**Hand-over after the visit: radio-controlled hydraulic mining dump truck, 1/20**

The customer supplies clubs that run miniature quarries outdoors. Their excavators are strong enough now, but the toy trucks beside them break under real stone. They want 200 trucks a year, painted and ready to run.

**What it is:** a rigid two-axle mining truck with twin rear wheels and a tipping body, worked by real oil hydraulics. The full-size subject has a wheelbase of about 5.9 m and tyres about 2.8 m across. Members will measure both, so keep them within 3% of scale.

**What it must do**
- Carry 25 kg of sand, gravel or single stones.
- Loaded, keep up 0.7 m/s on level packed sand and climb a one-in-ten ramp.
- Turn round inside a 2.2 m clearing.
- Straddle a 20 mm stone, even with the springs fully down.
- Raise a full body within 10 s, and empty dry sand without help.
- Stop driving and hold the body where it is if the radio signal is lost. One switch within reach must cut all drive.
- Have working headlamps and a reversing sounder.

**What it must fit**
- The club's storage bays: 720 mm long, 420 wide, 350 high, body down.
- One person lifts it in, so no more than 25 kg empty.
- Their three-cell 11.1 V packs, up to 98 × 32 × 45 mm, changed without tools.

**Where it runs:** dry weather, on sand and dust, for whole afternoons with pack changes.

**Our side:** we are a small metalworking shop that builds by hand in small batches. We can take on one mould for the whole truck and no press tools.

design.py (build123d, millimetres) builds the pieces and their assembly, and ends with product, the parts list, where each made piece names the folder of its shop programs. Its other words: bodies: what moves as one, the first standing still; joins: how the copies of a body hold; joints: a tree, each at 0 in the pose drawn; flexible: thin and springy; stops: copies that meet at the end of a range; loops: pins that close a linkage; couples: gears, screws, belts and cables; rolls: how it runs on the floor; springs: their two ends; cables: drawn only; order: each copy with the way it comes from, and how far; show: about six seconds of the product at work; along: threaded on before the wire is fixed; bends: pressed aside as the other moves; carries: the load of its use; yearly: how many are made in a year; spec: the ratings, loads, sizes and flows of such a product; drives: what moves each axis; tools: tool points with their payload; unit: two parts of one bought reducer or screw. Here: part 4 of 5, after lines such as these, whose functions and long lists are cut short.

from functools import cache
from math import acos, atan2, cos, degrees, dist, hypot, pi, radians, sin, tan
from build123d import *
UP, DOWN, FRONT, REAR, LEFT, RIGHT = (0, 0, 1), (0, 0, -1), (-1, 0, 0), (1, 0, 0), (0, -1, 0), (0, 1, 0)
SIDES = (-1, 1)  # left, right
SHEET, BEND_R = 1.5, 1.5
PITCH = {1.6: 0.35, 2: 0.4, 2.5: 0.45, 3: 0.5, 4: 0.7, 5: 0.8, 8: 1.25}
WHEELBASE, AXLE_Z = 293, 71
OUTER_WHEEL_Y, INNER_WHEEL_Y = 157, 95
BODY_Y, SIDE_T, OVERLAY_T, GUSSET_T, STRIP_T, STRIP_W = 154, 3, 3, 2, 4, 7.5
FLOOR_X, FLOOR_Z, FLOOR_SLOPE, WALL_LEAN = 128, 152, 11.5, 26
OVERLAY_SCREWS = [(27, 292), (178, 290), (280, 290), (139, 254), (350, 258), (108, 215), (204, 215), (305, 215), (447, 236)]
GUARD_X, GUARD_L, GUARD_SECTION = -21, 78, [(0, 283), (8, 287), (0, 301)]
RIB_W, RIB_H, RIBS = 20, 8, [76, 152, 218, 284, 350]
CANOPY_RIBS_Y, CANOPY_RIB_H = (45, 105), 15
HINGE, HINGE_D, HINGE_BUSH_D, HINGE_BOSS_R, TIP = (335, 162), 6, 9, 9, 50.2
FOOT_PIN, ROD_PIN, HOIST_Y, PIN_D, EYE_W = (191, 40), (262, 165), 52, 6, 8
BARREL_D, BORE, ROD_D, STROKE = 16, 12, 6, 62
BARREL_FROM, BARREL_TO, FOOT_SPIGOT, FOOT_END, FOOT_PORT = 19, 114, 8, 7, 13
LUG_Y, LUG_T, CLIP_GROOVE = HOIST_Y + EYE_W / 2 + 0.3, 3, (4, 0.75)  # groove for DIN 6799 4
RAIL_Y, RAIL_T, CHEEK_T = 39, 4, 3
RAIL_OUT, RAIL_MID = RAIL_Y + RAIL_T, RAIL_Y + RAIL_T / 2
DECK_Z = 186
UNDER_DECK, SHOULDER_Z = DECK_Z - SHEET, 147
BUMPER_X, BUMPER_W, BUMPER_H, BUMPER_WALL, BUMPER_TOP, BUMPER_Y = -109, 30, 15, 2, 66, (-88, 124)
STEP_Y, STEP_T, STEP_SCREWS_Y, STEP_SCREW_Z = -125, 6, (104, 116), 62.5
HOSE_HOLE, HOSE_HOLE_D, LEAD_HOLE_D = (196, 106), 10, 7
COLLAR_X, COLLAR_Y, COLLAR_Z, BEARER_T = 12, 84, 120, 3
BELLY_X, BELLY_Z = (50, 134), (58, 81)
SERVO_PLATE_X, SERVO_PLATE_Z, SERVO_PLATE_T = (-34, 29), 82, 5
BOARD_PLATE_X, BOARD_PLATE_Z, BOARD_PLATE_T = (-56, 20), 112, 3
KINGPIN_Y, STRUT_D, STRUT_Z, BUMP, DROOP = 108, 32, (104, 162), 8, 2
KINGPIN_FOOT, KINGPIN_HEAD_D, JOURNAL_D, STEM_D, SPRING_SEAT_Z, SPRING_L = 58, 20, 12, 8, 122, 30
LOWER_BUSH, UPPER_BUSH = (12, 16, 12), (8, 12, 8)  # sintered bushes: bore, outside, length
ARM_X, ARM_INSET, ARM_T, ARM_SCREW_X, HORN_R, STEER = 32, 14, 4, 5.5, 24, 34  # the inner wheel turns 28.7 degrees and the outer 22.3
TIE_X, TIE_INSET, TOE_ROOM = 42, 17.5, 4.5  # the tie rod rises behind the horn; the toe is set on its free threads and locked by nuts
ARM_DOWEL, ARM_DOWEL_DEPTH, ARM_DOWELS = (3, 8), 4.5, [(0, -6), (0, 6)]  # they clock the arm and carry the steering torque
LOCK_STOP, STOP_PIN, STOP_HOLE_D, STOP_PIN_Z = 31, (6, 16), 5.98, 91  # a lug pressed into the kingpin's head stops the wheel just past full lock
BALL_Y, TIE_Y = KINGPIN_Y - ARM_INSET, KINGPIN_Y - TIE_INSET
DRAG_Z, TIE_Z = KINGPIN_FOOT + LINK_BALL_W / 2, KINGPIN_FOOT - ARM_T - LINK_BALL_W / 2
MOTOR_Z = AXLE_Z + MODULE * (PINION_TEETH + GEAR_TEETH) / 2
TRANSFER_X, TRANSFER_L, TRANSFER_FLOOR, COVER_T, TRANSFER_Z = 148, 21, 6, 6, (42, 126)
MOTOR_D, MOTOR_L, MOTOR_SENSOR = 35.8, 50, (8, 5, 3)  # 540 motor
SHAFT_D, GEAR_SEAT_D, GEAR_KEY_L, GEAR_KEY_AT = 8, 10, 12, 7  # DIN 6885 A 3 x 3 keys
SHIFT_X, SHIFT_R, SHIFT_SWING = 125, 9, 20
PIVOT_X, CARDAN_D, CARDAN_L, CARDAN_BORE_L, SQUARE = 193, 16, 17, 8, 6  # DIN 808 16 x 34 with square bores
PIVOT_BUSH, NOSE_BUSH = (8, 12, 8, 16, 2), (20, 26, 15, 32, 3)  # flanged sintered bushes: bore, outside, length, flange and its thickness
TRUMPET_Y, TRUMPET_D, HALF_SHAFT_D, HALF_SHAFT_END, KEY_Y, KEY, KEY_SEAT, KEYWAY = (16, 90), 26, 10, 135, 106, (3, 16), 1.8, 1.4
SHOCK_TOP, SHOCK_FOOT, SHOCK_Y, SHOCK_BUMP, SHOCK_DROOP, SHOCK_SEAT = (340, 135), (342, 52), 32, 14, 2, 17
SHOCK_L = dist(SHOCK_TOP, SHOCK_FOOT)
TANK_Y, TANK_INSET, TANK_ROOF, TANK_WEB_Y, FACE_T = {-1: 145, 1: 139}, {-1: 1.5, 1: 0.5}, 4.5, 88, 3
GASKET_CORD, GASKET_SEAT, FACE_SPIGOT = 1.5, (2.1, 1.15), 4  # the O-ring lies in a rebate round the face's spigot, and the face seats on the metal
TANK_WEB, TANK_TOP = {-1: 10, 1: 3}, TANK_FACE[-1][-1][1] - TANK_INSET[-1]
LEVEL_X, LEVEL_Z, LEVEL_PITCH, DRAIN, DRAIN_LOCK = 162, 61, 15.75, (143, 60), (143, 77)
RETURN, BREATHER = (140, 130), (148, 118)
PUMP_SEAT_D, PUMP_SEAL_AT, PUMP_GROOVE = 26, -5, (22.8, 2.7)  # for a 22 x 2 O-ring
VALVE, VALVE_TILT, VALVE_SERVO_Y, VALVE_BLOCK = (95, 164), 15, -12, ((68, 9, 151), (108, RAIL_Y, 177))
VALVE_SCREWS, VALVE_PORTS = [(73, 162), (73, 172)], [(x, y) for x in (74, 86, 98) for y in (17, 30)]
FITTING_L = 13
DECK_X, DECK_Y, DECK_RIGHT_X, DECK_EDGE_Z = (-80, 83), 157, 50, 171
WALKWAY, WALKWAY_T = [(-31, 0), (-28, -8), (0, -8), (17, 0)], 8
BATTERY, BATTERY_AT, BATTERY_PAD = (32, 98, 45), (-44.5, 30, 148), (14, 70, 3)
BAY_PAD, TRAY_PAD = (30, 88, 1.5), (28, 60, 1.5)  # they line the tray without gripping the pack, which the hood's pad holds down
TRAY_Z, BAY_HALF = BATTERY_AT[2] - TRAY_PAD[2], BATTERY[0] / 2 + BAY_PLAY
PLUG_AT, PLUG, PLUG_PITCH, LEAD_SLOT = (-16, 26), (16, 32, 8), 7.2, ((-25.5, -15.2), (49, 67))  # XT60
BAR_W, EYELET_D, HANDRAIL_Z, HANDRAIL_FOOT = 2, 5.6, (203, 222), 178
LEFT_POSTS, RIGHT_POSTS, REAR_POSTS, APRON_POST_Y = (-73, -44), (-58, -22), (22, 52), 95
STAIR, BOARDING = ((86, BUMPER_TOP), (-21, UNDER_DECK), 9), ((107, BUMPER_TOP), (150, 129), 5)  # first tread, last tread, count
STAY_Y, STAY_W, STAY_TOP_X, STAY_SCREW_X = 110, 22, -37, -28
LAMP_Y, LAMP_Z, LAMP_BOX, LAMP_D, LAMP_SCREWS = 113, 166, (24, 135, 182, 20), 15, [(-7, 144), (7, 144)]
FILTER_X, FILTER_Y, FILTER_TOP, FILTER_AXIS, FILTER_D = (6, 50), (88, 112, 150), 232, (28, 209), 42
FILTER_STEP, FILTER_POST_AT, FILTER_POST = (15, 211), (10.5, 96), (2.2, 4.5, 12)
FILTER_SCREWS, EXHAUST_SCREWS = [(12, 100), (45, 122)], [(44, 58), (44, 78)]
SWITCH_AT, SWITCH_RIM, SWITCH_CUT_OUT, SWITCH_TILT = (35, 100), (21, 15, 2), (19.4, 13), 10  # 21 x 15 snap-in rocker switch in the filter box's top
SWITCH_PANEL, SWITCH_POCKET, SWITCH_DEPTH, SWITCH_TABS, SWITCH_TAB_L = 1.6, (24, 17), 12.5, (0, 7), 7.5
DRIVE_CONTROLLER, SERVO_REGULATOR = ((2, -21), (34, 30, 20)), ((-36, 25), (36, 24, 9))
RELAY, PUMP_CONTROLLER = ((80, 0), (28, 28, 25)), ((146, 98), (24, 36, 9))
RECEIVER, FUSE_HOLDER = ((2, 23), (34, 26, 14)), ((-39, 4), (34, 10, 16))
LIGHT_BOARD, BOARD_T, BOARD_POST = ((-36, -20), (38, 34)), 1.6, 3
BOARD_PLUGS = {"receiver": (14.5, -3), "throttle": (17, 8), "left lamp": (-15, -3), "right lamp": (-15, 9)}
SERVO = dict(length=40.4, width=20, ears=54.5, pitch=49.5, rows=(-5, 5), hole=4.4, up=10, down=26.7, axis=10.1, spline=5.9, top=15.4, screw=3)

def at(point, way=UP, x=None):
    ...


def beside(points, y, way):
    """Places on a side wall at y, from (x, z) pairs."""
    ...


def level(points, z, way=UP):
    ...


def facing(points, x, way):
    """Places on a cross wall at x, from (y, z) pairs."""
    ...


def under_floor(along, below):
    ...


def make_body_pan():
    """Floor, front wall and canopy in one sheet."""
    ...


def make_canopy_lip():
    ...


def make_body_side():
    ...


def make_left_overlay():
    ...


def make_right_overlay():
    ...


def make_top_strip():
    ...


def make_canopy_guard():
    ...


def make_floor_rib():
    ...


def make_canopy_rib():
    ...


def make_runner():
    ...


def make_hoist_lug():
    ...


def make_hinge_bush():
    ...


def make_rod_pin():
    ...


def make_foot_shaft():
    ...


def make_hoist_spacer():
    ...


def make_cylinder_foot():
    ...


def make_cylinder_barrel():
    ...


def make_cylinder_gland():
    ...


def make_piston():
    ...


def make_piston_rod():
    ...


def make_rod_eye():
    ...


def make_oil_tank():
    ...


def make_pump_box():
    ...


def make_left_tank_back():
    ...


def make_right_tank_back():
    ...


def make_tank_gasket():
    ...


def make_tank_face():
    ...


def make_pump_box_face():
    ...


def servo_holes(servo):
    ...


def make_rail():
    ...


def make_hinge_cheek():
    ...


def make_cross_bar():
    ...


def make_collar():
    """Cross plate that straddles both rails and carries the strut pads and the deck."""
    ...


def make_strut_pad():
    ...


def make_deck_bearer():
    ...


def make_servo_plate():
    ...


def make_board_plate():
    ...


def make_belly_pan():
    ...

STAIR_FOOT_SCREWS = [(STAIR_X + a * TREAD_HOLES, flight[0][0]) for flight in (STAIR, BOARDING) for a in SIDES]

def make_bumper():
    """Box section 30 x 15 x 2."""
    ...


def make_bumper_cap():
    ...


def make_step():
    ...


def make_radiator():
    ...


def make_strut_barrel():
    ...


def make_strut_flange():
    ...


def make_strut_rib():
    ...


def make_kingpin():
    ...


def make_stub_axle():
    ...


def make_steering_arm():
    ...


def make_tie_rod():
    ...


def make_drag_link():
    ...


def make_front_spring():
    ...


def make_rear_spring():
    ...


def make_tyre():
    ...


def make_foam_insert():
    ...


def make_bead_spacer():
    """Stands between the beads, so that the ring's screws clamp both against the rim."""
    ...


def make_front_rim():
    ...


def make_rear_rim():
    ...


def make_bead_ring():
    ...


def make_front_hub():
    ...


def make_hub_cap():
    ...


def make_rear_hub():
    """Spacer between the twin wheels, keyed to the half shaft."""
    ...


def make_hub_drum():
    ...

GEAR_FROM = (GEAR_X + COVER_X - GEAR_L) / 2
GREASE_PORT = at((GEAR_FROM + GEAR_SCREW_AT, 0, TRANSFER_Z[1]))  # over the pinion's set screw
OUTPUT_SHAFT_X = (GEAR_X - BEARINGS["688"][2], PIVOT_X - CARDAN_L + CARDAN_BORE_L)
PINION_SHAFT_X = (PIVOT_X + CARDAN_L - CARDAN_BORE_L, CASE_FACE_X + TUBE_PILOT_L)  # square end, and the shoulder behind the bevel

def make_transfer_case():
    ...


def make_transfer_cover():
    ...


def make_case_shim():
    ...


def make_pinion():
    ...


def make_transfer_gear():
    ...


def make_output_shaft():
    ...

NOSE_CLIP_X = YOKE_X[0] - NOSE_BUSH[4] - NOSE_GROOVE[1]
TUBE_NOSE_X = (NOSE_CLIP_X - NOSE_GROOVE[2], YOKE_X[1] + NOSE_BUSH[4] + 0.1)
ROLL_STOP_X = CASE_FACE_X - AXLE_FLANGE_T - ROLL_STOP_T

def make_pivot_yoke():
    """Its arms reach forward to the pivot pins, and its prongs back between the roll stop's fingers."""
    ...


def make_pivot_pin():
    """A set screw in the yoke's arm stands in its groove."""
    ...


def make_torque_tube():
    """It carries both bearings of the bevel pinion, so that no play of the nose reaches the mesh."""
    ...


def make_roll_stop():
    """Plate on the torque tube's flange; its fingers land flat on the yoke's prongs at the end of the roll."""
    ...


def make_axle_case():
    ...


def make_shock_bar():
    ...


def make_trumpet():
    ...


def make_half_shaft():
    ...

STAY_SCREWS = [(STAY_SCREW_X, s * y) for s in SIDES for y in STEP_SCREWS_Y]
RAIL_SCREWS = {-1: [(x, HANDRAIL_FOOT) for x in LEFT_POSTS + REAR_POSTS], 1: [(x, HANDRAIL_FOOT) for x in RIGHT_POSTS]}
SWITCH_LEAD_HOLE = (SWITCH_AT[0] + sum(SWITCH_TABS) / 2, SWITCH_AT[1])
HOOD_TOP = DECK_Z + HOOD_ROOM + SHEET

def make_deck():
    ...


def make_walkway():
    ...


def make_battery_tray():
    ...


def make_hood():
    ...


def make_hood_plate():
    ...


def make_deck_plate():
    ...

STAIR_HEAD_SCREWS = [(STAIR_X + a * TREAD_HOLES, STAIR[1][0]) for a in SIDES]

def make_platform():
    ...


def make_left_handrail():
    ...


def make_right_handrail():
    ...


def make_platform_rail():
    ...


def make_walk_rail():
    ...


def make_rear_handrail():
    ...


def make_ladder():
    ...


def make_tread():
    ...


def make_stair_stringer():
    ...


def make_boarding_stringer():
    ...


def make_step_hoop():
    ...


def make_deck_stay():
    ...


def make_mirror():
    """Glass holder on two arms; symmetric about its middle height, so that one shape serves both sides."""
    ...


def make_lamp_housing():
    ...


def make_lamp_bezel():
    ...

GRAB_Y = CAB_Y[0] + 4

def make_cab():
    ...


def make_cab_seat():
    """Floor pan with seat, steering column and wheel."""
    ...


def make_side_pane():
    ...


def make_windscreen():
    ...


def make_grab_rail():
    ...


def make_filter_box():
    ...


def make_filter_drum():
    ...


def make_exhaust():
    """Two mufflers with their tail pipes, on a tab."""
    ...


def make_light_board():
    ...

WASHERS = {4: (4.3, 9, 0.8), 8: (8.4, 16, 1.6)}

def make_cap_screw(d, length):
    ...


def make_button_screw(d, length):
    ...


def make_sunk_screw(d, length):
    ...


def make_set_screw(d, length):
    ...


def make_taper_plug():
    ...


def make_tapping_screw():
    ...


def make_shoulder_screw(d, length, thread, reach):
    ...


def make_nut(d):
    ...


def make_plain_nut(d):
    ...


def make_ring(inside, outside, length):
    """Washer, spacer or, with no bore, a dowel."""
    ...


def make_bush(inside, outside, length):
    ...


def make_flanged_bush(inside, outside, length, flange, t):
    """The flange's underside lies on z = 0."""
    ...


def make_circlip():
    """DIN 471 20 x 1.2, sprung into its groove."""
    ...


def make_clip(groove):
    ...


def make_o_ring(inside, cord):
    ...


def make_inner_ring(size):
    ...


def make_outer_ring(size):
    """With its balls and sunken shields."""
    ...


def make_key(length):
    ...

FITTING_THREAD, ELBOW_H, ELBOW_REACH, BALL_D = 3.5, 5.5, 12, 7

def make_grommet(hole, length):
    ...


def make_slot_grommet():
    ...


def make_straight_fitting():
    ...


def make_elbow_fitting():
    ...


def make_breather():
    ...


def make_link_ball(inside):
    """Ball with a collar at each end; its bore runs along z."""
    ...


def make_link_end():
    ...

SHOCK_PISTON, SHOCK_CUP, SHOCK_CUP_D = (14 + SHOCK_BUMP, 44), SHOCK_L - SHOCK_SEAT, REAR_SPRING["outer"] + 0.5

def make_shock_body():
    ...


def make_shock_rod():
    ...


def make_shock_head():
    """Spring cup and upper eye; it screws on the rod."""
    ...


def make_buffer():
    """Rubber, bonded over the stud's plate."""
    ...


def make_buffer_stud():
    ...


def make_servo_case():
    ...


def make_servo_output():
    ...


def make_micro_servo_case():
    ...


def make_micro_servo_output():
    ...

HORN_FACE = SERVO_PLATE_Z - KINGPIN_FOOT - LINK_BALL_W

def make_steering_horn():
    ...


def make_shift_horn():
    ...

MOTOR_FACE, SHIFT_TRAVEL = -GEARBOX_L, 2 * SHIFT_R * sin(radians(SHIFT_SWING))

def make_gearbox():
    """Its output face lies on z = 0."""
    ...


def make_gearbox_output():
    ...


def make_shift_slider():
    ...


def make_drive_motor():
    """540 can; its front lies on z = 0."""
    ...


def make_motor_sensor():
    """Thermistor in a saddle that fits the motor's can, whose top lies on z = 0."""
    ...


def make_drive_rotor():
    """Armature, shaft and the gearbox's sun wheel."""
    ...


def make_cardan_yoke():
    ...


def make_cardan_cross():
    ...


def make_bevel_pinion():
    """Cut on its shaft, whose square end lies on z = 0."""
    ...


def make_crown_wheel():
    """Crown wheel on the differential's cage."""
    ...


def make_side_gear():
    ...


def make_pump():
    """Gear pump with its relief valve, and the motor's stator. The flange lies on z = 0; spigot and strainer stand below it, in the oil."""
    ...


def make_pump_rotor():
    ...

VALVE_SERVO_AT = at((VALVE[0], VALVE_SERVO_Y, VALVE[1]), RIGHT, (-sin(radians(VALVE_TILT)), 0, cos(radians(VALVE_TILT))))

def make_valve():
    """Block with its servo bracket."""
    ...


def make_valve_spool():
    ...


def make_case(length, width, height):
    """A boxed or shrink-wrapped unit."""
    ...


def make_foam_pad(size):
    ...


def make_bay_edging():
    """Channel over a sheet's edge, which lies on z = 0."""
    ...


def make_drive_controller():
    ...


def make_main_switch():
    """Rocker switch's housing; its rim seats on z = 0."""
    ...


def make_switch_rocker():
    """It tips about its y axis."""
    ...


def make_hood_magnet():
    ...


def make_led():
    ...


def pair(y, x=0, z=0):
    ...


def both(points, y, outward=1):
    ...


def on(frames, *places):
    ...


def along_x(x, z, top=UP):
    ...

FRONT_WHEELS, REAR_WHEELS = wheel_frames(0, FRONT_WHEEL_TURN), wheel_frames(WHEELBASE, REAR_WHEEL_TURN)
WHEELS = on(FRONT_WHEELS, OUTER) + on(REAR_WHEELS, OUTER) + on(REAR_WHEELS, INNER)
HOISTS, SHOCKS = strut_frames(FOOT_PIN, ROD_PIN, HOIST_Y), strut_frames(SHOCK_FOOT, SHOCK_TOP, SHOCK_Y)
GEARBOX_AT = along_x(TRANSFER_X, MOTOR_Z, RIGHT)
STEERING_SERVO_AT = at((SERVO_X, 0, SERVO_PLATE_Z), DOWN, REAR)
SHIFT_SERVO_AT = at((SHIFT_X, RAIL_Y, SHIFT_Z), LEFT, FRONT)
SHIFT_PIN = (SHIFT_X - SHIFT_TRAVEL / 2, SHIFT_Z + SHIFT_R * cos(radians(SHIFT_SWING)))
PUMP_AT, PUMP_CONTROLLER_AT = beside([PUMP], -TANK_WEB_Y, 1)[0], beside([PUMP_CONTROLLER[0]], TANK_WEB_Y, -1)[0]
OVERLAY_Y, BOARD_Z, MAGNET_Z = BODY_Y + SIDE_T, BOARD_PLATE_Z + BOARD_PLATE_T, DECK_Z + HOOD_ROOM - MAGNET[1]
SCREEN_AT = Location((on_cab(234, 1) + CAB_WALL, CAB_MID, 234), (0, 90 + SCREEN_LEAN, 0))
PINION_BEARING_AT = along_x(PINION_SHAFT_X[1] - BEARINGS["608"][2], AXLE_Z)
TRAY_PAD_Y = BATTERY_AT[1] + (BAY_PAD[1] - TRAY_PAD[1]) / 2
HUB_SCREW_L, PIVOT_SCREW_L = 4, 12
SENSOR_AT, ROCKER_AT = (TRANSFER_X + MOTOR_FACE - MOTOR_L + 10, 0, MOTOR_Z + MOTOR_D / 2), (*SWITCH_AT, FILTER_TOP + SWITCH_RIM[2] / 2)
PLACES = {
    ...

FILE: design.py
    "Stair screw": level(STAIR_FOOT_SCREWS, BUMPER_TOP + SHEET) + level(STAIR_HEAD_SCREWS, UNDER_DECK, DOWN),
    "Step hoop": [Pos(x - SHEET / 2, 0, 0) for x in (BUMPER_X - BUMPER_W, BUMPER_X)],
    "Step screw": [*facing([(-y, STEP_SCREW_Z) for y in STEP_SCREWS_Y], BUMPER_X - BUMPER_W - SHEET, FRONT), *facing([(s * y, STEP_SCREW_Z) for s in SIDES for y in STEP_SCREWS_Y], BUMPER_X + SHEET, REAR)],
    "Deck stay": pair(STAY_Y),
    "Stay screw": level(STAY_SCREWS, DECK_Z),
    "Stay nut": level(STAY_SCREWS, UNDER_DECK - SHEET, DOWN),
    "Exhaust nut": level(EXHAUST_SCREWS, UNDER_DECK, DOWN),
    "Handrail nut": [p for s in SIDES for p in beside(RAIL_SCREWS[s], s * (DECK_Y - SHEET), -s)] + facing([(s * APRON_POST_Y, HANDRAIL_FOOT) for s in SIDES], DECK_X[0] + SHEET, REAR),
    "Body side": pair(BODY_Y + SIDE_T / 2),
    "Floor rib": [Location((x, 0, z), (0, -FLOOR_SLOPE, 0)) for x, z in (under_floor(along, RIB_H / 2) for along in RIBS)],
    "Canopy rib": [p for y in CANOPY_RIBS_Y for p in pair(y)],
    "Runner": pair(RAIL_MID),
    "Hoist lug": pair(LUG_Y + LUG_T / 2),
    "Hinge bush": both([HINGE], RAIL_MID, -1),
    "Hinge pin": both([HINGE], RAIL_OUT + CHEEK_T),
    "Hinge nut": both([HINGE], RAIL_Y - CHEEK_T, -1),
    "Top strip": pair(OVERLAY_Y + OVERLAY_T + STRIP_T / 2),
    "Canopy guard": [Pos(GUARD_X, s * (OVERLAY_Y + OVERLAY_T), 0) * Rot(0, 0, 90 - 90 * s) for s in SIDES],
    "Overlay screw": both(OVERLAY_SCREWS, OVERLAY_Y + OVERLAY_T),
}


# ---------------------------------------------------------------- words for the product

GREEN, BLACK = "#76c81e paint", "black paint"
STEEL, SHEET_STEEL, TURNING_STEEL, SHAFT_STEEL, STAINLESS = "mild steel S235", "steel DC01", "free-cutting steel 11SMnPb30", "steel C45", "stainless steel 304"
TOUGH_STEEL = "alloy steel 42CrMo4"  # bar bought quenched and tempered, yield 900 MPa
ALLOY, SHEET_ALLOY, BRASS = "aluminium 6061-T6", "aluminium 5052-H32", "brass C360"
GEAR_MOTOR = "540 brushed motor 12 V 15000 rpm 0.04 N m with two-speed planetary gearbox 20:1 and 42:1"
FINAL_DRIVE = "bevel reducer set 13:39, module 1.5, case-hardened, with differential and 8 mm pinion shaft"
CARDAN = "cardan joint DIN 808 16 x 34, square bores 6"
STANDARD_SERVO = "digital RC servo 40 x 20, 6 V 3.5 A, 270 deg, 4 N m"
SHIFT_SERVO = "metal-geared RC servo 23 x 12, 6 V 0.8 A, 0.25 N m"
BALL_LINK = "steel ball link M3 x 18"
SHOCK = "oil shock absorber 83 mm, 16 stroke, with ball eyes"
BUMP_STOP = "conical rubber bump stop 15 x 10 on an M4 x 10 stud"
VALVE_UNIT = "rotary hydraulic valve 4/3, closed centre, twin outlets M5, with servo bracket"
PUMP_UNIT = "hydraulic gear pump 0.05 ml a turn for a tank wall, with strainer, 3 MPa relief valve and 2212 brushless motor 930 KV, 11.1 V 8 A"
SWITCH = "snap-in rocker switch 21 x 15, on-off, 6 A"


def made(name, material, finish, threads=None):
    return {"folder": name.lower().replace(" ", "_"), "material": material, "finish": finish, **({"threads": threads} if threads else {})}


def standard(name, finish="blackened steel"):
    return {"bought": name, "finish": finish}


def unit(name, material, finish, grams, threads=None):
    return {"bought": name, "material": material, "finish": finish, "grams": grams, **({"threads": threads} if threads else {})}


def thread(male, d, start, end, pitch=None):
    return {"male": male, "d": d, "pitch": pitch or PITCH[d], "from": list(start), "to": list(end)}


def point(place, x=0, y=0, z=0):
    return [round(v, 3) for v in (place * Pos(x, y, z)).position]


def heading(place, x=0, y=0, z=1):
    return [round(v, 5) for v in (place * Pos(x, y, z)).position - place.position]


def tapped(d, places, depth):
    return [thread(False, d, point(p), point(p, z=-depth)) for p in places]


def rod_threads(d, length, reach):
    return [thread(True, d, (0, 0, a * (length / 2 + 2 * PITCH[d])), (0, 0, a * (length / 2 + reach))) for a in SIDES]


FITTING_THREADS = [thread(True, 5, (0, 0, 0), (0, 0, -FITTING_THREAD))]
VALVE_THREADS = tapped(4, on([VALVE_SERVO_AT], *level(servo_holes(SERVO), 2.5, DOWN)), 7) + tapped(5, level(VALVE_PORTS, VALVE_BLOCK[0][2], DOWN), 4.5) + tapped(3, beside(VALVE_SCREWS, RAIL_Y, 1), 7)


def every(*names):
    """All copies of these pieces; a name with a number stands for itself."""
    return [c for n in names for c in ([n] if "-" in n or "@" in n else [f"{n}-{k + 1}" for k in range(len(PLACES.get(n, [0])))])]


def share(k, parts, *names):
    """The k-th of so many equal shares of each piece's copies."""
    return [c for n in names for copies in [every(n)] for c in copies[k * len(copies) // parts:(k + 1) * len(copies) // parts]]


def half(s, *names):
    return share(s > 0, 2, *names)


def numbers(name, *ks):
    return [f"{name}-{k}" for k in ks]


def wheel(k):
    return share(k, 6, "Tyre", "Foam insert", "Bead spacer", "Bead ring", "Ring screw") + [every("Front rim", "Rear rim")[k]]


def put(names, way=None, travel=60, **more):
    return {"put": every(*([names] if isinstance(names, str) else names)), **({"from": list(way), "travel": travel} if way else {}), **more}


def group(name, *steps):
    return {"group": name, "steps": list(steps)}


def fit(names, travel=30, way=1):
    """Steps that bring these copies in along their own axes, one step for each direction."""
    steps = {}
    for copy in every(*([names] if isinstance(names, str) else names)):
        name, _, k = copy.rpartition("-")
        steps.setdefault(tuple(v + 0.0 for v in heading(PLACES[name][int(k) - 1], z=way)), []).append(copy)
    return [put(copies, direction, travel) for direction, copies in steps.items()]


def joined(kind, names, *others):
    return [[a, b, kind] for a in every(*([names] if isinstance(names, str) else names)) for b in every(*others)]


SIDE_NAME = {-1: "left", 1: "right"}
HOIST_WAY, SHOCK_WAY = heading(HOISTS[0]), heading(SHOCKS[0])
PIVOT = [PIVOT_X, 0, AXLE_Z]


def side_bodies(s):
    side, k = SIDE_NAME[s], int(s > 0)
    links = [c for name in ("Link ball", "Link bolt", "Ball nut") for c in numbers(name, *((1, 3) if s < 0 else (2,)))]
    return {
        f"{side} knuckle": half(s, "Kingpin", "Stop pin", "Droop washer", "Droop screw", "Stub axle", "Steering arm", "Arm screw", "Arm dowel", "Hub bearing inner", "Stub washer", "Stub screw") + links,
        f"{side} front wheel": wheel(k) + half(s, "Front hub", "Hub bearing outer", "Hub cap", "Hub cap screw", "Front wheel screw"),
        f"{side} rear wheels": wheel(2 + k) + wheel(4 + k) + half(s, "Inner wheel screw", "Drum screw", "Hub drum", "Rear hub", "Hub key", "Hub washer", "Hub nut", "Half shaft", "Shaft clip", "Side gear", "Axle bearing inner"),
        f"{side} shock rod": half(s, "Shock rod", "Shock head"),
        f"{side} shock": half(s, "Shock body", "Rear spring"),
        f"{side} cylinder": half(s, "Cylinder foot", "Cylinder barrel", "Cylinder gland", "Gland seal", "Rod seal") + numbers("Elbow fitting", 2 * k + 1, 2 * k + 2),
        f"{side} ram": half(s, "Piston", "Piston seal", "Piston rod", "Rod eye"),
    }


def hinge(name, on_body, moves, where, axis, limits=None, **more):
    return {"name": name, "type": "hinge", "on": on_body, "moves": moves, "at": list(where), "axis": list(axis), **({"range": limits} if limits else {}), **more}


def slide(name, on_body, moves, where, axis, limits):
    return {**hinge(name, on_body, moves, where, axis, limits), "type": "slide"}


def ball(name, on_body, moves, where, axis, turn):
    return {**hinge(name, on_body, moves, where, axis, {"tilt": [-10, 10], "lean": [-10, 10], "turn": [-turn, turn]}), "type": "ball"}


def side_joints(s):
    side, k = SIDE_NAME[s], int(s > 0)
    return [
        {**hinge(f"{side} strut", "frame", f"{side} knuckle", (0, s * KINGPIN_Y, STRUT_Z[0]), UP, {"slide": [-DROOP, BUMP], "turn": [-LOCK_STOP, LOCK_STOP]}), "type": "turn-slide"},
        hinge(f"{side} front wheel", f"{side} knuckle", f"{side} front wheel", (0, s * OUTER_WHEEL_Y, AXLE_Z), RIGHT),
        hinge(f"{side} rear wheels", "rear axle", f"{side} rear wheels", (WHEELBASE, s * TRUMPET_Y[1], AXLE_Z), RIGHT),
        ball(f"{side} shock eye", "frame", f"{side} shock rod", point(SHOCKS[k], z=SHOCK_L), RIGHT, 10),
        slide(f"{side} shock", f"{side} shock rod", f"{side} shock", point(SHOCKS[k], z=SHOCK_PISTON[1]), SHOCK_WAY, [-SHOCK_DROOP, SHOCK_BUMP]),
        hinge(f"{side} cylinder foot", "frame", f"{side} cylinder", point(HOISTS[k]), RIGHT, [-4, 1]),
        slide(f"{side} hoist", f"{side} cylinder", f"{side} ram", point(HOISTS[k], z=BARREL_TO), HOIST_WAY, [0, STROKE]),
    ]


def wheel_steps(k):
    rim, tyre, inserts, ring = wheel(k)[-1], f"Tyre-{k + 1}", share(k, 6, "Foam insert"), f"Bead ring-{k + 1}"
    way = heading(WHEELS[k])
    return group(f"wheel {k + 1}", put(tyre), put(inserts[0], way, 70), put(inserts[1], way, 70), put(f"Bead spacer-{k + 1}", way, 70), put(rim, [-v for v in way], 70), put(ring, way), *fit(share(k, 6, "Ring screw")))


def strut_steps(s):
    side, out = SIDE_NAME[s], (0, s, 0)
    inner, outer = half(s, "Hub bearing inner"), half(s, "Hub bearing outer")
    return [
        group(f"{side} knuckle", put(half(s, "Kingpin")), put(half(s, "Stub axle"), out), put(half(s, "Stop pin"), out), put(half(s, "Arm dowel"), DOWN), put(half(s, "Steering arm"), DOWN), *fit(half(s, "Arm screw"))),
        group(f"{side} strut", put(half(s, "Strut barrel")), put(half(s, "Strut flange"), (0, -s, 0)), *[put(rib, FRONT if point(PLACES["Strut rib"][int(rib[10:]) - 1], x=1)[0] < 0 else REAR) for rib in half(s, "Strut rib")],
              put(half(s, "Upper bush"), UP), put(half(s, "Lower bush"), DOWN), put(half(s, "Front spring"), DOWN, 80), put(f"@{side} knuckle", DOWN, 90), put(half(s, "Droop washer"), UP), *fit(half(s, "Droop screw"))),
        put(f"@{side} strut", out, 80), *fit(half(s, "Strut screw")),
        group(f"{side} front hub", put(half(s, "Front hub")), put([inner[0], outer[0]], (0, -s, 0)), put([inner[1], outer[1]], out)),
        put(f"@{side} front hub", out), put(half(s, "Stub washer"), out), *fit(half(s, "Stub screw")), put(half(s, "Hub cap"), out), *fit(half(s, "Hub cap screw")),
    ]


def bearing(name, k):
    return [f"{name} bearing inner-{k}", f"{name} bearing outer-{k}"]


def trumpet_steps(s):
    side, k, out, back = SIDE_NAME[s], int(s > 0), (0, s, 0), (0, -s, 0)
    return [group(f"{side} half shaft", put(half(s, "Half shaft")), put(half(s, "Shaft clip"), heading(REAR_WHEELS[k], -1, 0, 0), 15)),
            group(f"{side} trumpet", put(half(s, "Trumpet")), put(bearing("Axle", 2 * k + 1), back), put(bearing("Axle", 2 * k + 2), out), put(f"@{side} half shaft", back, 150), put(bearing("Cage", k + 1), back),
                  *fit(half(s, "Hub key")))]


def shock_steps(s):
    side, (lower, upper) = SIDE_NAME[s], half(s, "Shock ball")
    return [group(f"{side} shock", put([*half(s, "Shock body", "Shock rod"), lower]), put(half(s, "Rear spring"), SHOCK_WAY), put([*half(s, "Shock head"), upper], SHOCK_WAY)), put(f"@{side} shock", REAR)]


def cylinder_steps(s):
    side, k, back = SIDE_NAME[s], int(s > 0), [-v for v in HOIST_WAY]
    return [
        group(f"{side} ram", put(half(s, "Piston")), put(half(s, "Piston seal"), back), put(half(s, "Piston rod"), HOIST_WAY)),
        group(f"{side} gland", put(half(s, "Cylinder gland")), put(half(s, "Gland seal"), back), put(half(s, "Rod seal"), HOIST_WAY)),
        group(f"{side} cylinder", put(half(s, "Cylinder barrel")), put(half(s, "Cylinder foot"), back), put(f"@{side} ram", HOIST_WAY, 110), put(f"@{side} gland", HOIST_WAY), put(half(s, "Rod eye"), HOIST_WAY),
              *fit(numbers("Elbow fitting", 2 * k + 1, 2 * k + 2))),
        put(f"Hoist spacer-{k + 1}", (0, s, 0)), put(f"@{side} cylinder", (0, s, 0)), *clip_step(k + 1),
    ]


def clip_step(k):
    return [put(f"Pin clip-{k}", FRONT, 12)]


def rear_wheel_steps(s):
    side, k, out = SIDE_NAME[s], int(s > 0), (0, s, 0)
    return [wheel_steps(4 + k), wheel_steps(2 + k), group(f"{side} inner wheel", put(half(s, "Rear hub")), put(f"@wheel {5 + k}", (0, -s, 0)), *fit(half(s, "Inner wheel screw"), 40)),
            put(f"@{side} inner wheel", out, 100), put(half(s, "Hub washer"), out), put(half(s, "Hub nut"), out), put(f"@wheel {3 + k}", out), put(half(s, "Hub drum"), out), *fit(half(s, "Drum screw"), 40)]


def overlay_steps(s):
    side, out = SIDE_NAME[s], (0, s, 0)
    return [group(f"{side} overlay", put(f"{side.title()} overlay"), put(half(s, "Top strip"), out), put(half(s, "Canopy guard"), out)), put(f"@{side} overlay", out), *fit(half(s, "Overlay screw"))]


def lamp_steps(s):
    side = SIDE_NAME[s]
    return [group(f"{side} lamp", put(half(s, "Lamp housing")), put(half(s, "Lamp bezel"), FRONT), put(half(s, "Lamp"), REAR)), put(f"@{side} lamp", FRONT), *fit(half(s, "Lamp screw"), 15)]


def flight_steps(name, stringer, steps):
    return group(name, put(f"{stringer}-1"), put(steps, REAR), put(f"{stringer}-2", REAR))


def each(steps, *args):
    return [step for s in SIDES for step in steps(s, *args)]


STAIR_TREADS, BOARDING_TREADS = every("Tread")[:STAIR[2]], every("Tread")[STAIR[2]:]
BODY_PIECES = ("Body pan", "Body side", "Canopy lip", "Floor rib", "Canopy rib", "Runner", "Hoist lug", "Hinge bush", "Left overlay", "Right overlay", "Top strip", "Canopy guard", "Overlay screw", "Rod pin")
RELIEF_BAR, TANK_BAR = 30, 0.1
RED, DARK, RIBBON, HOSE = "red rubber", "black rubber", "orange plastic", "black plastic"
POWER_D, BRANCH_D, COIL_D, SIGNAL_D, HOSE_D = 3, 2.5, 2, 1.3, 4  # 14 AWG, 16 AWG, 18 AWG, 22 AWG ribbon, 4 x 2.5 hose


def lead(d, finish, *corners, last="frame"):
    """A cable along a polyline, rounded to a little over three diameters; its end rides on the body named."""
    points = [Vector(c) for c in corners]
    ways = [(b - a).normalized() for a, b in zip(points, points[1:])]
    stations = [(points[0], ways[0])]
    for corner, before, after in zip(points[1:], ways, ways[1:]):
        tangent = 3.2 * d * tan(radians(before.get_angle(after)) / 2)
        stations += [(corner - before * tangent, before), (corner + after * tangent, after)]
    stations.append((points[-1], ways[-1]))
    stations = [s for s, following in zip(stations, stations[1:]) if (s[0] - following[0]).length > 1.5 or s is stations[0]] + stations[-1:]
    bodies = ["frame"] * (len(stations) - 1) + [last]
    return {"d": d, "finish": finish, "through": [[body, [round(v, 2) for v in p], [round(v, 3) for v in way]] for body, (p, way) in zip(bodies, stations)]}


def barb(k, kind="Straight fitting"):
    """The tip of a fitting's hose barb."""
    place = PLACES[kind][k - 1]
    return tuple(point(place, z=FITTING_L) if kind == "Straight fitting" else point(place, ELBOW_REACH, 0, ELBOW_H))


def under(k, z):
    return (*barb(k)[:2], z)


def board_plug(name, z=BOARD_Z + BOARD_POST + BOARD_T):
    return LIGHT_BOARD[0][0] + BOARD_PLUGS[name][0], LIGHT_BOARD[0][1] + BOARD_PLUGS[name][1], z


def hoist_hoses(s, foot_run, gland_run):
    body, k, (x, z) = f"{SIDE_NAME[s]} cylinder", int(s > 0), HOSE_HOLE
    foot, gland = barb(2 * k + 1, "Elbow fitting"), barb(2 * k + 2, "Elbow fitting")
    below = tuple(g - 30 * w for g, w in zip(gland, HOIST_WAY))
    return [lead(HOSE_D, HOSE, *foot_run, (188, s * 16, 130), (196, s * 16, 63), (foot[0], s * 16, foot[2]), foot, last=body),
            lead(HOSE_D, HOSE, *gland_run, (188, s * 22, 130), (x, s * 22, z), (x, s * HOIST_Y, z), below, gland, last=body)]


def lamp_lead(s, *run):
    return lead(SIGNAL_D, DARK, board_plug(f"{SIDE_NAME[s]} lamp"), *run, (-72, s * 80, LAMP_Z), (-72, s * LAMP_Y, LAMP_Z), point(PLACES["Lamp"][s > 0], z=-4))


PLUS_X, MINUS_X, PLUG_Z = PLUG_AT[0] - PLUG_PITCH / 2, PLUG_AT[0] + PLUG_PITCH / 2, DECK_Z + PLUG[2] / 2
PLUG_Y, PACK_END = (PLUG_AT[1] - PLUG[1] / 2, PLUG_AT[1] + PLUG[1] / 2), BATTERY_AT[1] - BATTERY[1] / 2
RECEIVER_TOP, REGULATOR_TOP, DRIVE_CONTROLLER_TOP, FUSE_TOP = (BOARD_Z + box[1][2] for box in (RECEIVER, SERVO_REGULATOR, DRIVE_CONTROLLER, FUSE_HOLDER))
TERMINAL_X, RELAY_FRONT, CASES_REAR = TRANSFER_X + MOTOR_FACE - MOTOR_L - 6, RELAY[0][0] - RELAY[1][0] / 2, RECEIVER[0][0] + RECEIVER[1][0] / 2
RUN_Y, POCKET_Y, PUMP_CONTROLLER_TOP = RAIL_Y - 2.5, TANK_WEB_Y - PUMP_CONTROLLER[1][2] / 2, PUMP_CONTROLLER[0][1] + PUMP_CONTROLLER[1][1] / 2


def to_pump_controller(x, z):
    """Along the right rail, over it, and down onto the controller."""
    return (66, RUN_Y, z), (x, RUN_Y, z), (x, POCKET_Y, z), (x, POCKET_Y, PUMP_CONTROLLER_TOP)


def switch_lead(k, finish, *run):
    """From a tab of the main switch, through the deck and over the rail, to the relay."""
    tab, (x, y) = SWITCH_AT[0] + SWITCH_TABS[k], SWITCH_LEAD_HOLE
    x += SIDES[k] * 0.6 * COIL_D
    return lead(COIL_D, finish, (tab, y, FILTER_TOP - SWITCH_DEPTH - SWITCH_TAB_L), (x, y, DECK_Z + 6), (x, y, 170), *run)


if __name__ == "__main__":
    assembly = Compound(children=[
        *[p * make_rail() for p in PLACES["Rail"]],  # Rail
        Pos(0, 0, SERVO_PLATE_Z) * make_servo_plate(),  # Servo plate-1
        Pos(0, 0, BOARD_PLATE_Z) * make_board_plate(),  # Board plate-1
        Location() * make_belly_pan(),  # Belly pan-1
        *[p * make_hinge_cheek() for p in PLACES["Hinge cheek"]],  # Hinge cheek
        *[p * make_collar() for p in PLACES["Collar"]],  # Collar
        *[p * make_strut_pad() for p in PLACES["Strut pad"]],  # Strut pad
        Pos(0, 0, UNDER_DECK - BEARER_T) * make_deck_bearer(),  # Deck bearer-1
        Location() * make_bumper(),  # Bumper-1
        *[p * make_bumper_cap() for p in PLACES["Bumper cap"]],  # Bumper cap
        Location() * make_step(),  # Step-1
        *[p * make_cross_bar() for p in PLACES["Cross bar"]],  # Cross bar
        *[p * make_button_screw(3, 10) for p in PLACES["Cross bar screw"]],  # Cross bar screw
        Location() * make_radiator(),  # Radiator-1
        *[p * make_button_screw(3, 6) for p in PLACES["Radiator screw"]],  # Radiator screw
        *[p * make_strut_barrel() for p in PLACES["Strut barrel"]],  # Strut barrel
        *[p * make_strut_flange() for p in PLACES["Strut flange"]],  # Strut flange
        *[p * make_strut_rib() for p in PLACES["Strut rib"]],  # Strut rib
        *[p * make_cap_screw(3, 8) for p in PLACES["Strut screw"]],  # Strut screw
        *[p * make_bush(*LOWER_BUSH) for p in PLACES["Lower bush"]],  # Lower bush
        *[p * make_bush(*UPPER_BUSH) for p in PLACES["Upper bush"]],  # Upper bush
        *[p * make_front_spring() for p in PLACES["Front spring"]],  # Front spring
        *[p * make_kingpin() for p in PLACES["Kingpin"]],  # Kingpin
        *[p * make_ring(0, *STOP_PIN) for p in PLACES["Stop pin"]],  # Stop pin
        *[p * make_ring(4.3, 12, 1) for p in PLACES["Droop washer"]],  # Droop washer
        *[p * make_button_screw(4, 8) for p in PLACES["Droop screw"]],  # Droop screw
        *[p * make_stub_axle() for p in PLACES["Stub axle"]],  # Stub axle
        *[p * make_steering_arm() for p in PLACES["Steering arm"]],  # Steering arm
        *[p * make_button_screw(3, 8) for p in PLACES["Arm screw"]],  # Arm screw
        *[p * make_ring(0, *ARM_DOWEL) for p in PLACES["Arm dowel"]],  # Arm dowel
        *[p * make_link_ball(3) for p in PLACES["Link ball"]],  # Link ball
        *[p * make_link_end() for p in PLACES["Link end"]],  # Link end
        at((TIE_X, 0, TIE_Z), RIGHT) * make_tie_rod(),  # Tie rod-1
        *[p * make_plain_nut(3) for p in PLACES["Toe nut"]],  # Toe nut
        at((ARM_X, -BALL_Y / 2, DRAG_Z), RIGHT) * make_drag_link(),  # Drag link-1
        *[p * make_button_screw(3, 16) for p in PLACES["Link bolt"]],  # Link bolt
        at((ARM_X, 0, KINGPIN_FOOT), DOWN) * make_cap_screw(3, 12),  # Horn bolt-1
        *[p * make_nut(3) for p in PLACES["Ball nut"]],  # Ball nut
        *[p * make_servo_case() for p in PLACES["Servo case"]],  # Servo case
        *[p * make_servo_output() for p in PLACES["Servo output"]],  # Servo output
        STEERING_SERVO_AT * make_steering_horn(),  # Steering horn-1
        STEERING_SERVO_AT * Pos(0, 0, HORN_FACE + 1) * make_button_screw(3, 6),  # Horn screw-1
        *[p * make_button_screw(4, 8) for p in PLACES["Servo screw"]],  # Servo screw
        *[p * make_front_hub() for p in PLACES["Front hub"]],  # Front hub
        *[p * make_inner_ring("688") for p in PLACES["Hub bearing inner"]],  # Hub bearing inner
        *[p * make_outer_ring("688") for p in PLACES["Hub bearing outer"]],  # Hub bearing outer
        *[p * make_ring(*WASHERS[4]) for p in PLACES["Stub washer"]],  # Stub washer
        *[p * make_button_screw(4, 8) for p in PLACES["Stub screw"]],  # Stub screw
        *[p * make_hub_cap() for p in PLACES["Hub cap"]],  # Hub cap
        *[p * make_cap_screw(2, 6) for p in PLACES["Hub cap screw"]],  # Hub cap screw
        *[p * make_tyre() for p in PLACES["Tyre"]],  # Tyre
        *[p * make_foam_insert() for p in PLACES["Foam insert"]],  # Foam insert
        *[p * make_bead_spacer() for p in PLACES["Bead spacer"]],  # Bead spacer
        *[p * make_front_rim() for p in PLACES["Front rim"]],  # Front rim
        *[p * make_rear_rim() for p in PLACES["Rear rim"]],  # Rear rim
        *[p * make_bead_ring() for p in PLACES["Bead ring"]],  # Bead ring
        *[p * make_sunk_screw(2.5, 8) for p in PLACES["Ring screw"]],  # Ring screw
        *[p * make_cap_screw(2.5, 8) for p in PLACES["Front wheel screw"]],  # Front wheel screw
        *[p * make_cap_screw(2.5, 10) for p in PLACES["Inner wheel screw"]],  # Inner wheel screw
        *[p * make_cap_screw(2.5, 30) for p in PLACES["Drum screw"]],  # Drum screw
        *[p * make_hub_drum() for p in PLACES["Hub drum"]],  # Hub drum
        *[p * make_rear_hub() for p in PLACES["Rear hub"]],  # Rear hub
        *[p * make_key(KEY[1]) for p in PLACES["Hub key"]],  # Hub key
        *[p * make_ring(*WASHERS[8]) for p in PLACES["Hub washer"]],  # Hub washer
        *[p * make_nut(8) for p in PLACES["Hub nut"]],  # Hub nut
        *[p * make_half_shaft() for p in PLACES["Half shaft"]],  # Half shaft
        *[p * make_trumpet() for p in PLACES["Trumpet"]],  # Trumpet
        *[p * make_cap_screw(3, 10) for p in PLACES["Trumpet screw"]],  # Trumpet screw
        *[p * make_inner_ring("6800") for p in PLACES["Axle bearing inner"]],  # Axle bearing inner
        *[p * make_outer_ring("6800") for p in PLACES["Axle bearing outer"]],  # Axle bearing outer
        *[p * make_inner_ring("6802") for p in PLACES["Cage bearing inner"]],  # Cage bearing inner
        *[p * make_outer_ring("6802") for p in PLACES["Cage bearing outer"]],  # Cage bearing outer
        *[p * make_inner_ring("688") for p in PLACES["Shaft bearing inner"]],  # Shaft bearing inner
        *[p * make_outer_ring("688") for p in PLACES["Shaft bearing outer"]],  # Shaft bearing outer
        PINION_BEARING_AT * make_inner_ring("608"),  # Pinion bearing inner-1
        PINION_BEARING_AT * make_outer_ring("608"),  # Pinion bearing outer-1
        Pos(WHEELBASE, 0, AXLE_Z) * make_axle_case(),  # Axle case-1
        at((SHOCK_FOOT[0], 0, SHOCK_FOOT[1]), RIGHT) * make_shock_bar(),  # Shock bar-1
        *[p * make_buffer() for p in PLACES["Buffer"]],  # Buffer
        *[p * make_buffer_stud() for p in PLACES["Buffer stud"]],  # Buffer stud
        at((WHEELBASE, 0, AXLE_Z), RIGHT) * make_crown_wheel(),  # Crown wheel-1
        *[p * make_side_gear() for p in PLACES["Side gear"]],  # Side gear
        along_x(PINION_SHAFT_X[0], AXLE_Z, RIGHT) * make_bevel_pinion(),  # Bevel pinion-1
        along_x(TUBE_NOSE_X[0], AXLE_Z) * make_torque_tube(),  # Torque tube-1
        Pos(ROLL_STOP_X, 0, AXLE_Z) * make_roll_stop(),  # Roll stop-1
        *[p * make_button_screw(4, 16) for p in PLACES["Tube screw"]],  # Tube screw
        Pos(PIVOT_X, 0, AXLE_Z) * make_pivot_yoke(),  # Pivot yoke-1
        *[p * make_flanged_bush(*NOSE_BUSH) for p in PLACES["Nose bush"]],  # Nose bush
        along_x(NOSE_CLIP_X, AXLE_Z, RIGHT) * make_circlip(),  # Nose clip-1
        *[p * make_flanged_bush(*PIVOT_BUSH) for p in PLACES["Pivot bush"]],  # Pivot bush
        *[p * make_pivot_pin() for p in PLACES["Pivot pin"]],  # Pivot pin
        *[p * make_set_screw(4, PIVOT_SCREW_L) for p in PLACES["Pivot screw"]],  # Pivot screw
        *[p * make_cardan_yoke() for p in PLACES["Cardan yoke"]],  # Cardan yoke
        Pos(PIVOT_X, 0, AXLE_Z) * make_cardan_cross(),  # Cardan cross-1
        *[p * make_set_screw(3, HUB_SCREW_L) for p in PLACES["Hub screw"]],  # Hub screw
        *[p * make_key(GEAR_KEY_L) for p in PLACES["Gear key"]],  # Gear key
        Location() * make_transfer_case(),  # Transfer case-1
        Location() * make_transfer_cover(),  # Transfer cover-1
        *[p * make_case_shim() for p in PLACES["Case shim"]],  # Case shim
        along_x(GEAR_FROM, MOTOR_Z) * make_pinion(),  # Pinion-1
        along_x(GEAR_FROM, AXLE_Z) * make_transfer_gear(),  # Transfer gear-1
        along_x(OUTPUT_SHAFT_X[0], AXLE_Z) * make_output_shaft(),  # Output shaft-1
        *[p * make_button_screw(3, 12) for p in PLACES["Gearbox screw"]],  # Gearbox screw
        *[p * make_button_screw(3, 10) for p in PLACES["Cover screw"]],  # Cover screw
        *[p * make_ring(0, 3, 10) for p in PLACES["Cover dowel"]],  # Cover dowel
        GREASE_PORT * make_button_screw(4, 6),  # Grease screw-1
        *[p * make_button_screw(3, 12) for p in PLACES["Transfer screw"]],  # Transfer screw
        GEARBOX_AT * make_gearbox(),  # Gearbox-1
        GEARBOX_AT * make_gearbox_output(),  # Gearbox output-1
        along_x(SHIFT_PIN[0], MOTOR_Z, RIGHT) * make_shift_slider(),  # Shift slider-1
        GEARBOX_AT * Pos(0, 0, MOTOR_FACE) * make_drive_motor(),  # Drive motor-1
        GEARBOX_AT * Pos(0, 0, MOTOR_FACE) * make_drive_rotor(),  # Drive rotor-1
        Pos(SENSOR_AT) * make_motor_sensor(),  # Motor sensor-1
        SHIFT_SERVO_AT * make_micro_servo_case(),  # Shift servo case-1
        SHIFT_SERVO_AT * make_micro_servo_output(),  # Shift servo output-1
        SHIFT_SERVO_AT * Rot(0, 0, SHIFT_SWING - 90) * make_shift_horn(),  # Shift horn-1
        *[p * make_cap_screw(2, 10) for p in PLACES["Shift servo screw"]],  # Shift servo screw
        *[p * make_nut(2) for p in PLACES["Shift servo nut"]],  # Shift servo nut
        *[p * make_shock_body() for p in PLACES["Shock body"]],  # Shock body
        *[p * make_shock_rod() for p in PLACES["Shock rod"]],  # Shock rod
        *[p * make_shock_head() for p in PLACES["Shock head"]],  # Shock head
        *[p * make_link_ball(4) for p in PLACES["Shock ball"]],  # Shock ball
        *[p * make_rear_spring() for p in PLACES["Rear spring"]],  # Rear spring
        *[p * make_button_screw(4, 16) for p in PLACES["Shock foot screw"]],  # Shock foot screw
        *[p * make_cap_screw(4, 25) for p in PLACES["Shock top screw"]],  # Shock top screw
        *[p * make_nut(4) for p in PLACES["Shock nut"]],  # Shock nut
        *[p * make_cylinder_foot() for p in PLACES["Cylinder foot"]],  # Cylinder foot
        *[p * make_cylinder_barrel() for p in PLACES["Cylinder barrel"]],  # Cylinder barrel
        *[p * make_cylinder_gland() for p in PLACES["Cylinder gland"]],  # Cylinder gland
        *[p * make_o_ring(12, 1) for p in PLACES["Gland seal"]],  # Gland seal
        *[p * make_o_ring(6, 1.5) for p in PLACES["Rod seal"]],  # Rod seal
        *[p * make_piston() for p in PLACES["Piston"]],  # Piston
        *[p * make_o_ring(9, 1.5) for p in PLACES["Piston seal"]],  # Piston seal
        *[p * make_piston_rod() for p in PLACES["Piston rod"]],  # Piston rod

        *[p * make_rod_eye() for p in PLACES["Rod eye"]],  # Rod eye
        *[p * make_elbow_fitting() for p in PLACES["Elbow fitting"]],  # Elbow fitting
        *[p * make_straight_fitting() for p in PLACES["Straight fitting"]],  # Straight fitting
        at((FOOT_PIN[0], 0, FOOT_PIN[1]), RIGHT) * make_foot_shaft(),  # Foot shaft-1
        *[p * make_hoist_spacer() for p in PLACES["Hoist spacer"]],  # Hoist spacer
        *[p * make_rod_pin() for p in PLACES["Rod pin"]],  # Rod pin
        *[p * make_clip(4) for p in PLACES["Pin clip"]],  # Pin clip
        *[p * make_clip(7) for p in PLACES["Shaft clip"]],  # Shaft clip
        Location() * make_valve(),  # Valve-1
        VALVE_SERVO_AT * make_valve_spool(),  # Valve spool-1
        *[p * make_button_screw(3, 10) for p in PLACES["Valve screw"]],  # Valve screw
        PUMP_AT * make_pump(),  # Pump-1
        PUMP_AT * make_pump_rotor(),  # Pump rotor-1
        PUMP_AT * Pos(0, 0, PUMP_SEAL_AT) * make_o_ring(22, 2),  # Pump seal-1
        *[p * make_cap_screw(3, 8) for p in PLACES["Pump screw"]],  # Pump screw
        Location() * make_oil_tank(),  # Oil tank-1
        Location() * make_pump_box(),  # Pump box-1
        Pos(0, -RAIL_OUT - FACE_T / 2, 0) * make_left_tank_back(),  # Left tank back-1
        Pos(0, RAIL_OUT + FACE_T / 2, 0) * make_right_tank_back(),  # Right tank back-1
        Pos(0, GASKET_SEAT[1] / 2 - TANK_Y[-1], 0) * make_tank_gasket(),  # Tank gasket-1
        Pos(0, -TANK_Y[-1], 0) * make_tank_face(),  # Tank face-1
        Pos(0, TANK_Y[1], 0) * make_pump_box_face(),  # Pump box face-1
        *[p * make_sunk_screw(3, 10) for p in PLACES["Tank back screw"]],  # Tank back screw
        *[p * make_button_screw(3, 10) for p in PLACES["Tank face screw"]],  # Tank face screw
        *[p * make_button_screw(3, 6) for p in PLACES["Tank mount screw"]],  # Tank mount screw
        at((DRAIN[0], -TANK_Y[-1] - 6, DRAIN[1]), LEFT) * make_taper_plug(),  # Drain plug-1
        at((DRAIN_LOCK[0], -TANK_Y[-1] - FACE_T - 3, DRAIN_LOCK[1]), LEFT) * make_cap_screw(2, 3),  # Drain lock screw-1
        *[p * make_grommet(HOSE_HOLE_D, RAIL_T) for p in PLACES["Hose grommet"]],  # Hose grommet
        Pos(BREATHER[0], -BREATHER[1], TANK_TOP) * make_breather(),  # Breather-1
        Pos(*DRIVE_CONTROLLER[0], BOARD_Z) * make_drive_controller(),  # Drive controller-1
        PUMP_CONTROLLER_AT * make_case(*PUMP_CONTROLLER[1]),  # Pump controller-1
        Pos(*SERVO_REGULATOR[0], BOARD_Z) * make_case(*SERVO_REGULATOR[1]),  # Servo regulator-1
        Pos(*RECEIVER[0], BOARD_Z) * make_case(*RECEIVER[1]),  # Receiver-1
        Pos(*FUSE_HOLDER[0], BOARD_Z) * make_case(*FUSE_HOLDER[1]),  # Fuse holder-1
        Pos(*LIGHT_BOARD[0], BOARD_Z + BOARD_POST) * make_light_board(),  # Light board-1
        *[p * make_ring(2.7, 5, BOARD_POST) for p in PLACES["Board spacer"]],  # Board spacer
        *[p * make_button_screw(2.5, 8) for p in PLACES["Board screw"]],  # Board screw
        Pos(*RELAY[0], BELLY_Z[0] + SHEET) * make_case(*RELAY[1]),  # Main relay-1
        Pos(*SWITCH_AT, FILTER_TOP) * make_main_switch(),  # Main switch-1
        Location(ROCKER_AT, (0, -SWITCH_TILT, 0)) * make_switch_rocker(),  # Switch rocker-1
        Pos(BATTERY_AT) * make_case(*BATTERY),  # Battery-1
        *[p * make_foam_pad(BAY_PAD) for p in PLACES["Bay pad"]],  # Bay pad
        Pos(BATTERY_AT[0], TRAY_PAD_Y, TRAY_Z) * make_foam_pad(TRAY_PAD),  # Tray pad-1
        *[p * make_bay_edging() for p in PLACES["Bay edging"]],  # Bay edging
        Pos(0, 0, DECK_Z) * make_slot_grommet(),  # Slot grommet-1
        Pos(*BATTERY_AT[:2], HOOD_TOP - SHEET - BATTERY_PAD[2]) * make_case(*BATTERY_PAD),  # Battery pad-1
        Pos(*PLUG_AT, DECK_Z) * make_case(*PLUG),  # Battery plug-1
        Location() * make_deck(),  # Deck-1
        *[p * make_button_screw(3, 5) for p in PLACES["Deck screw"]],  # Deck screw
        Pos(0, -DECK_Y, UNDER_DECK - WALKWAY_T) * make_walkway(),  # Walkway-1
        Location() * make_battery_tray(),  # Battery tray-1
        Location() * make_platform(),  # Platform-1
        *[p * make_button_screw(3, 6) for p in PLACES["Platform screw"]],  # Platform screw
        Location() * make_cab(),  # Cab-1
        Location() * make_cab_seat(),  # Cab seat-1
        *[p * make_side_pane() for p in PLACES["Side pane"]],  # Side pane
        SCREEN_AT * make_windscreen(),  # Windscreen-1
        Pos(0, GRAB_Y, 0) * make_grab_rail(),  # Grab rail-1
        *[p * make_tapping_screw() for p in PLACES["Cab screw"]],  # Cab screw
        Location() * make_filter_box(),  # Filter box-1
        at((FILTER_AXIS[0], FILTER_Y[1], FILTER_AXIS[1]), RIGHT) * make_filter_drum(),  # Filter drum-1
        at((FILTER_AXIS[0], FILTER_Y[0], FILTER_AXIS[1]), LEFT) * make_button_screw(4, 30),  # Filter screw-1
        Pos(*FILTER_POST_AT, FILTER_STEP[1]) * make_ring(*FILTER_POST),  # Filter post-1
        Pos(*FILTER_POST_AT, FILTER_STEP[1] + FILTER_POST[2]) * make_cap_screw(2, 16),  # Filter post screw-1
        Location() * make_exhaust(),  # Exhaust-1
        *[p * make_cap_screw(2, 6) for p in PLACES["Exhaust screw"]],  # Exhaust screw
        *[p * make_nut(2) for p in PLACES["Exhaust nut"]],  # Exhaust nut
        *[p * make_lamp_housing() for p in PLACES["Lamp housing"]],  # Lamp housing
        *[p * make_lamp_bezel() for p in PLACES["Lamp bezel"]],  # Lamp bezel
        *[p * make_led() for p in PLACES["Lamp"]],  # Lamp
        *[p * make_grommet(LEAD_HOLE_D, SHEET) for p in PLACES["Lead grommet"]],  # Lead grommet
        *[p * make_button_screw(3, 6) for p in PLACES["Lamp screw"]],  # Lamp screw
        Location() * make_left_handrail(),  # Left handrail-1
        Location() * make_right_handrail(),  # Right handrail-1
        Location() * make_rear_handrail(),  # Rear handrail-1
        *[p * make_cap_screw(2, 5) for p in PLACES["Handrail screw"]],  # Handrail screw
        *[p * make_nut(2) for p in PLACES["Handrail nut"]],  # Handrail nut
        Location() * make_platform_rail(),  # Platform rail-1
        Location() * make_walk_rail(),  # Walk rail-1
        Location() * make_ladder(),  # Ladder-1
        *[p * make_cap_screw(2, 5) for p in PLACES["Platform rail screw"]],  # Platform rail screw
        *[p * make_mirror() for p in PLACES["Mirror"]],  # Mirror
        *[p * make_tapping_screw() for p in PLACES["Mirror screw"]],  # Mirror screw
        Location() * make_hood(),  # Hood-1
        *[p * make_ring(3.2, 6, MAGNET_Z - DECK_Z) for p in PLACES["Hood post"]],  # Hood post
        *[p * make_hood_magnet() for p in PLACES["Hood magnet"]],  # Hood magnet
        *[p * make_sunk_screw(3, 16) for p in PLACES["Hood screw"]],  # Hood screw
        *[p * make_hood_plate() for p in PLACES["Hood plate"]],  # Hood plate
        *[p * make_deck_plate() for p in PLACES["Deck plate"]],  # Deck plate
        *[p * make_cap_screw(1.6, 3) for p in PLACES["Hood plate screw"]],  # Hood plate screw
        *[p * make_cap_screw(1.6, 3) for p in PLACES["Deck plate screw"]],  # Deck plate screw
        *[p * make_stair_stringer() for p in PLACES["Stair stringer"]],  # Stair stringer
        *[p * make_boarding_stringer() for p in PLACES["Boarding stringer"]],  # Boarding stringer
        *[p * make_tread() for p in PLACES["Tread"]],  # Tread
        *[p * make_cap_screw(2, 5) for p in PLACES["Stair screw"]],  # Stair screw
        *[p * make_step_hoop() for p in PLACES["Step hoop"]],  # Step hoop
        *[p * make_deck_stay() for p in PLACES["Deck stay"]],  # Deck stay
        *[p * make_cap_screw(2, 6) for p in PLACES["Step screw"]],  # Step screw
        *[p * make_cap_screw(2, 5) for p in PLACES["Stay screw"]],  # Stay screw
        *[p * make_nut(2) for p in PLACES["Stay nut"]],  # Stay nut
        Location() * make_body_pan(),  # Body pan-1
        *[p * make_body_side() for p in PLACES["Body side"]],  # Body side
        Location() * make_canopy_lip(),  # Canopy lip-1
        *[p * make_floor_rib() for p in PLACES["Floor rib"]],  # Floor rib
        *[p * make_canopy_rib() for p in PLACES["Canopy rib"]],  # Canopy rib
        *[p * make_runner() for p in PLACES["Runner"]],  # Runner
        *[p * make_hoist_lug() for p in PLACES["Hoist lug"]],  # Hoist lug
        *[p * make_hinge_bush() for p in PLACES["Hinge bush"]],  # Hinge bush
        *[p * make_shoulder_screw(6, 10, 5, 8) for p in PLACES["Hinge pin"]],  # Hinge pin
        *[p * make_nut(5) for p in PLACES["Hinge nut"]],  # Hinge nut
        Pos(0, -OVERLAY_Y - OVERLAY_T / 2, 0) * make_left_overlay(),  # Left overlay-1
        Pos(0, OVERLAY_Y + OVERLAY_T / 2, 0) * make_right_overlay(),  # Right overlay-1
        *[p * make_top_strip() for p in PLACES["Top strip"]],  # Top strip
        *[p * make_canopy_guard() for p in PLACES["Canopy guard"]],  # Canopy guard
        *[p * make_sunk_screw(3, 6) for p in PLACES["Overlay screw"]],  # Overlay screw
    ])

product = {
    "name": "RC hydraulic mining dump truck 1/20",
    "yearly": 200,
    "pieces": {
        "Rail": made("Rail", STEEL, GREEN),
        "Servo plate": made("Servo plate", STEEL, GREEN),
        "Board plate": made("Board plate", STEEL, GREEN),
        "Belly pan": made("Belly pan", SHEET_STEEL, GREEN),
        "Hinge cheek": made("Hinge cheek", STEEL, GREEN),
        "Collar": made("Collar", STEEL, GREEN),
        "Strut pad": made("Strut pad", STEEL, GREEN),
        "Deck bearer": made("Deck bearer", STEEL, GREEN),
        "Bumper": made("Bumper", STEEL, GREEN),
        "Bumper cap": made("Bumper cap", SHEET_STEEL, GREEN),
        "Step": made("Step", STEEL, GREEN),
        "Cross bar": made("Cross bar", TURNING_STEEL, GREEN),
        "Cross bar screw": standard("ISO7380 M3x10"),
        "Radiator": made("Radiator", SHEET_STEEL, GREEN),
        "Radiator screw": standard("ISO7380 M3x6"),
        "Strut barrel": made("Strut barrel", STEEL, GREEN),
        "Strut flange": made("Strut flange", STEEL, GREEN),
        "Strut rib": made("Strut rib", STEEL, GREEN),
        "Strut screw": standard("ISO4762 M3x8"),
        "Lower bush": unit("sintered bronze bush 12 x 16 x 12", "sintered bronze", "bronze", 7),
        "Upper bush": unit("sintered bronze bush 8 x 12 x 8", "sintered bronze", "bronze", 3.4),
        "Front spring": made("Front spring", "spring steel", "blackened steel"),
        "Kingpin": made("Kingpin", SHAFT_STEEL, "steel"),
        "Stop pin": standard("ISO2338 6x16", "steel"),
        "Droop washer": unit("large washer ISO 7093 M4", "steel", "zinc steel", 0.8),
        "Droop screw": standard("ISO7380 M4x8"),
        "Stub axle": made("Stub axle", SHAFT_STEEL, "blackened steel"),
        "Steering arm": made("Steering arm", STEEL, "blackened steel"),
        "Arm screw": standard("ISO7380 M3x8"),
        "Arm dowel": standard("ISO2338 3x8", "steel"),
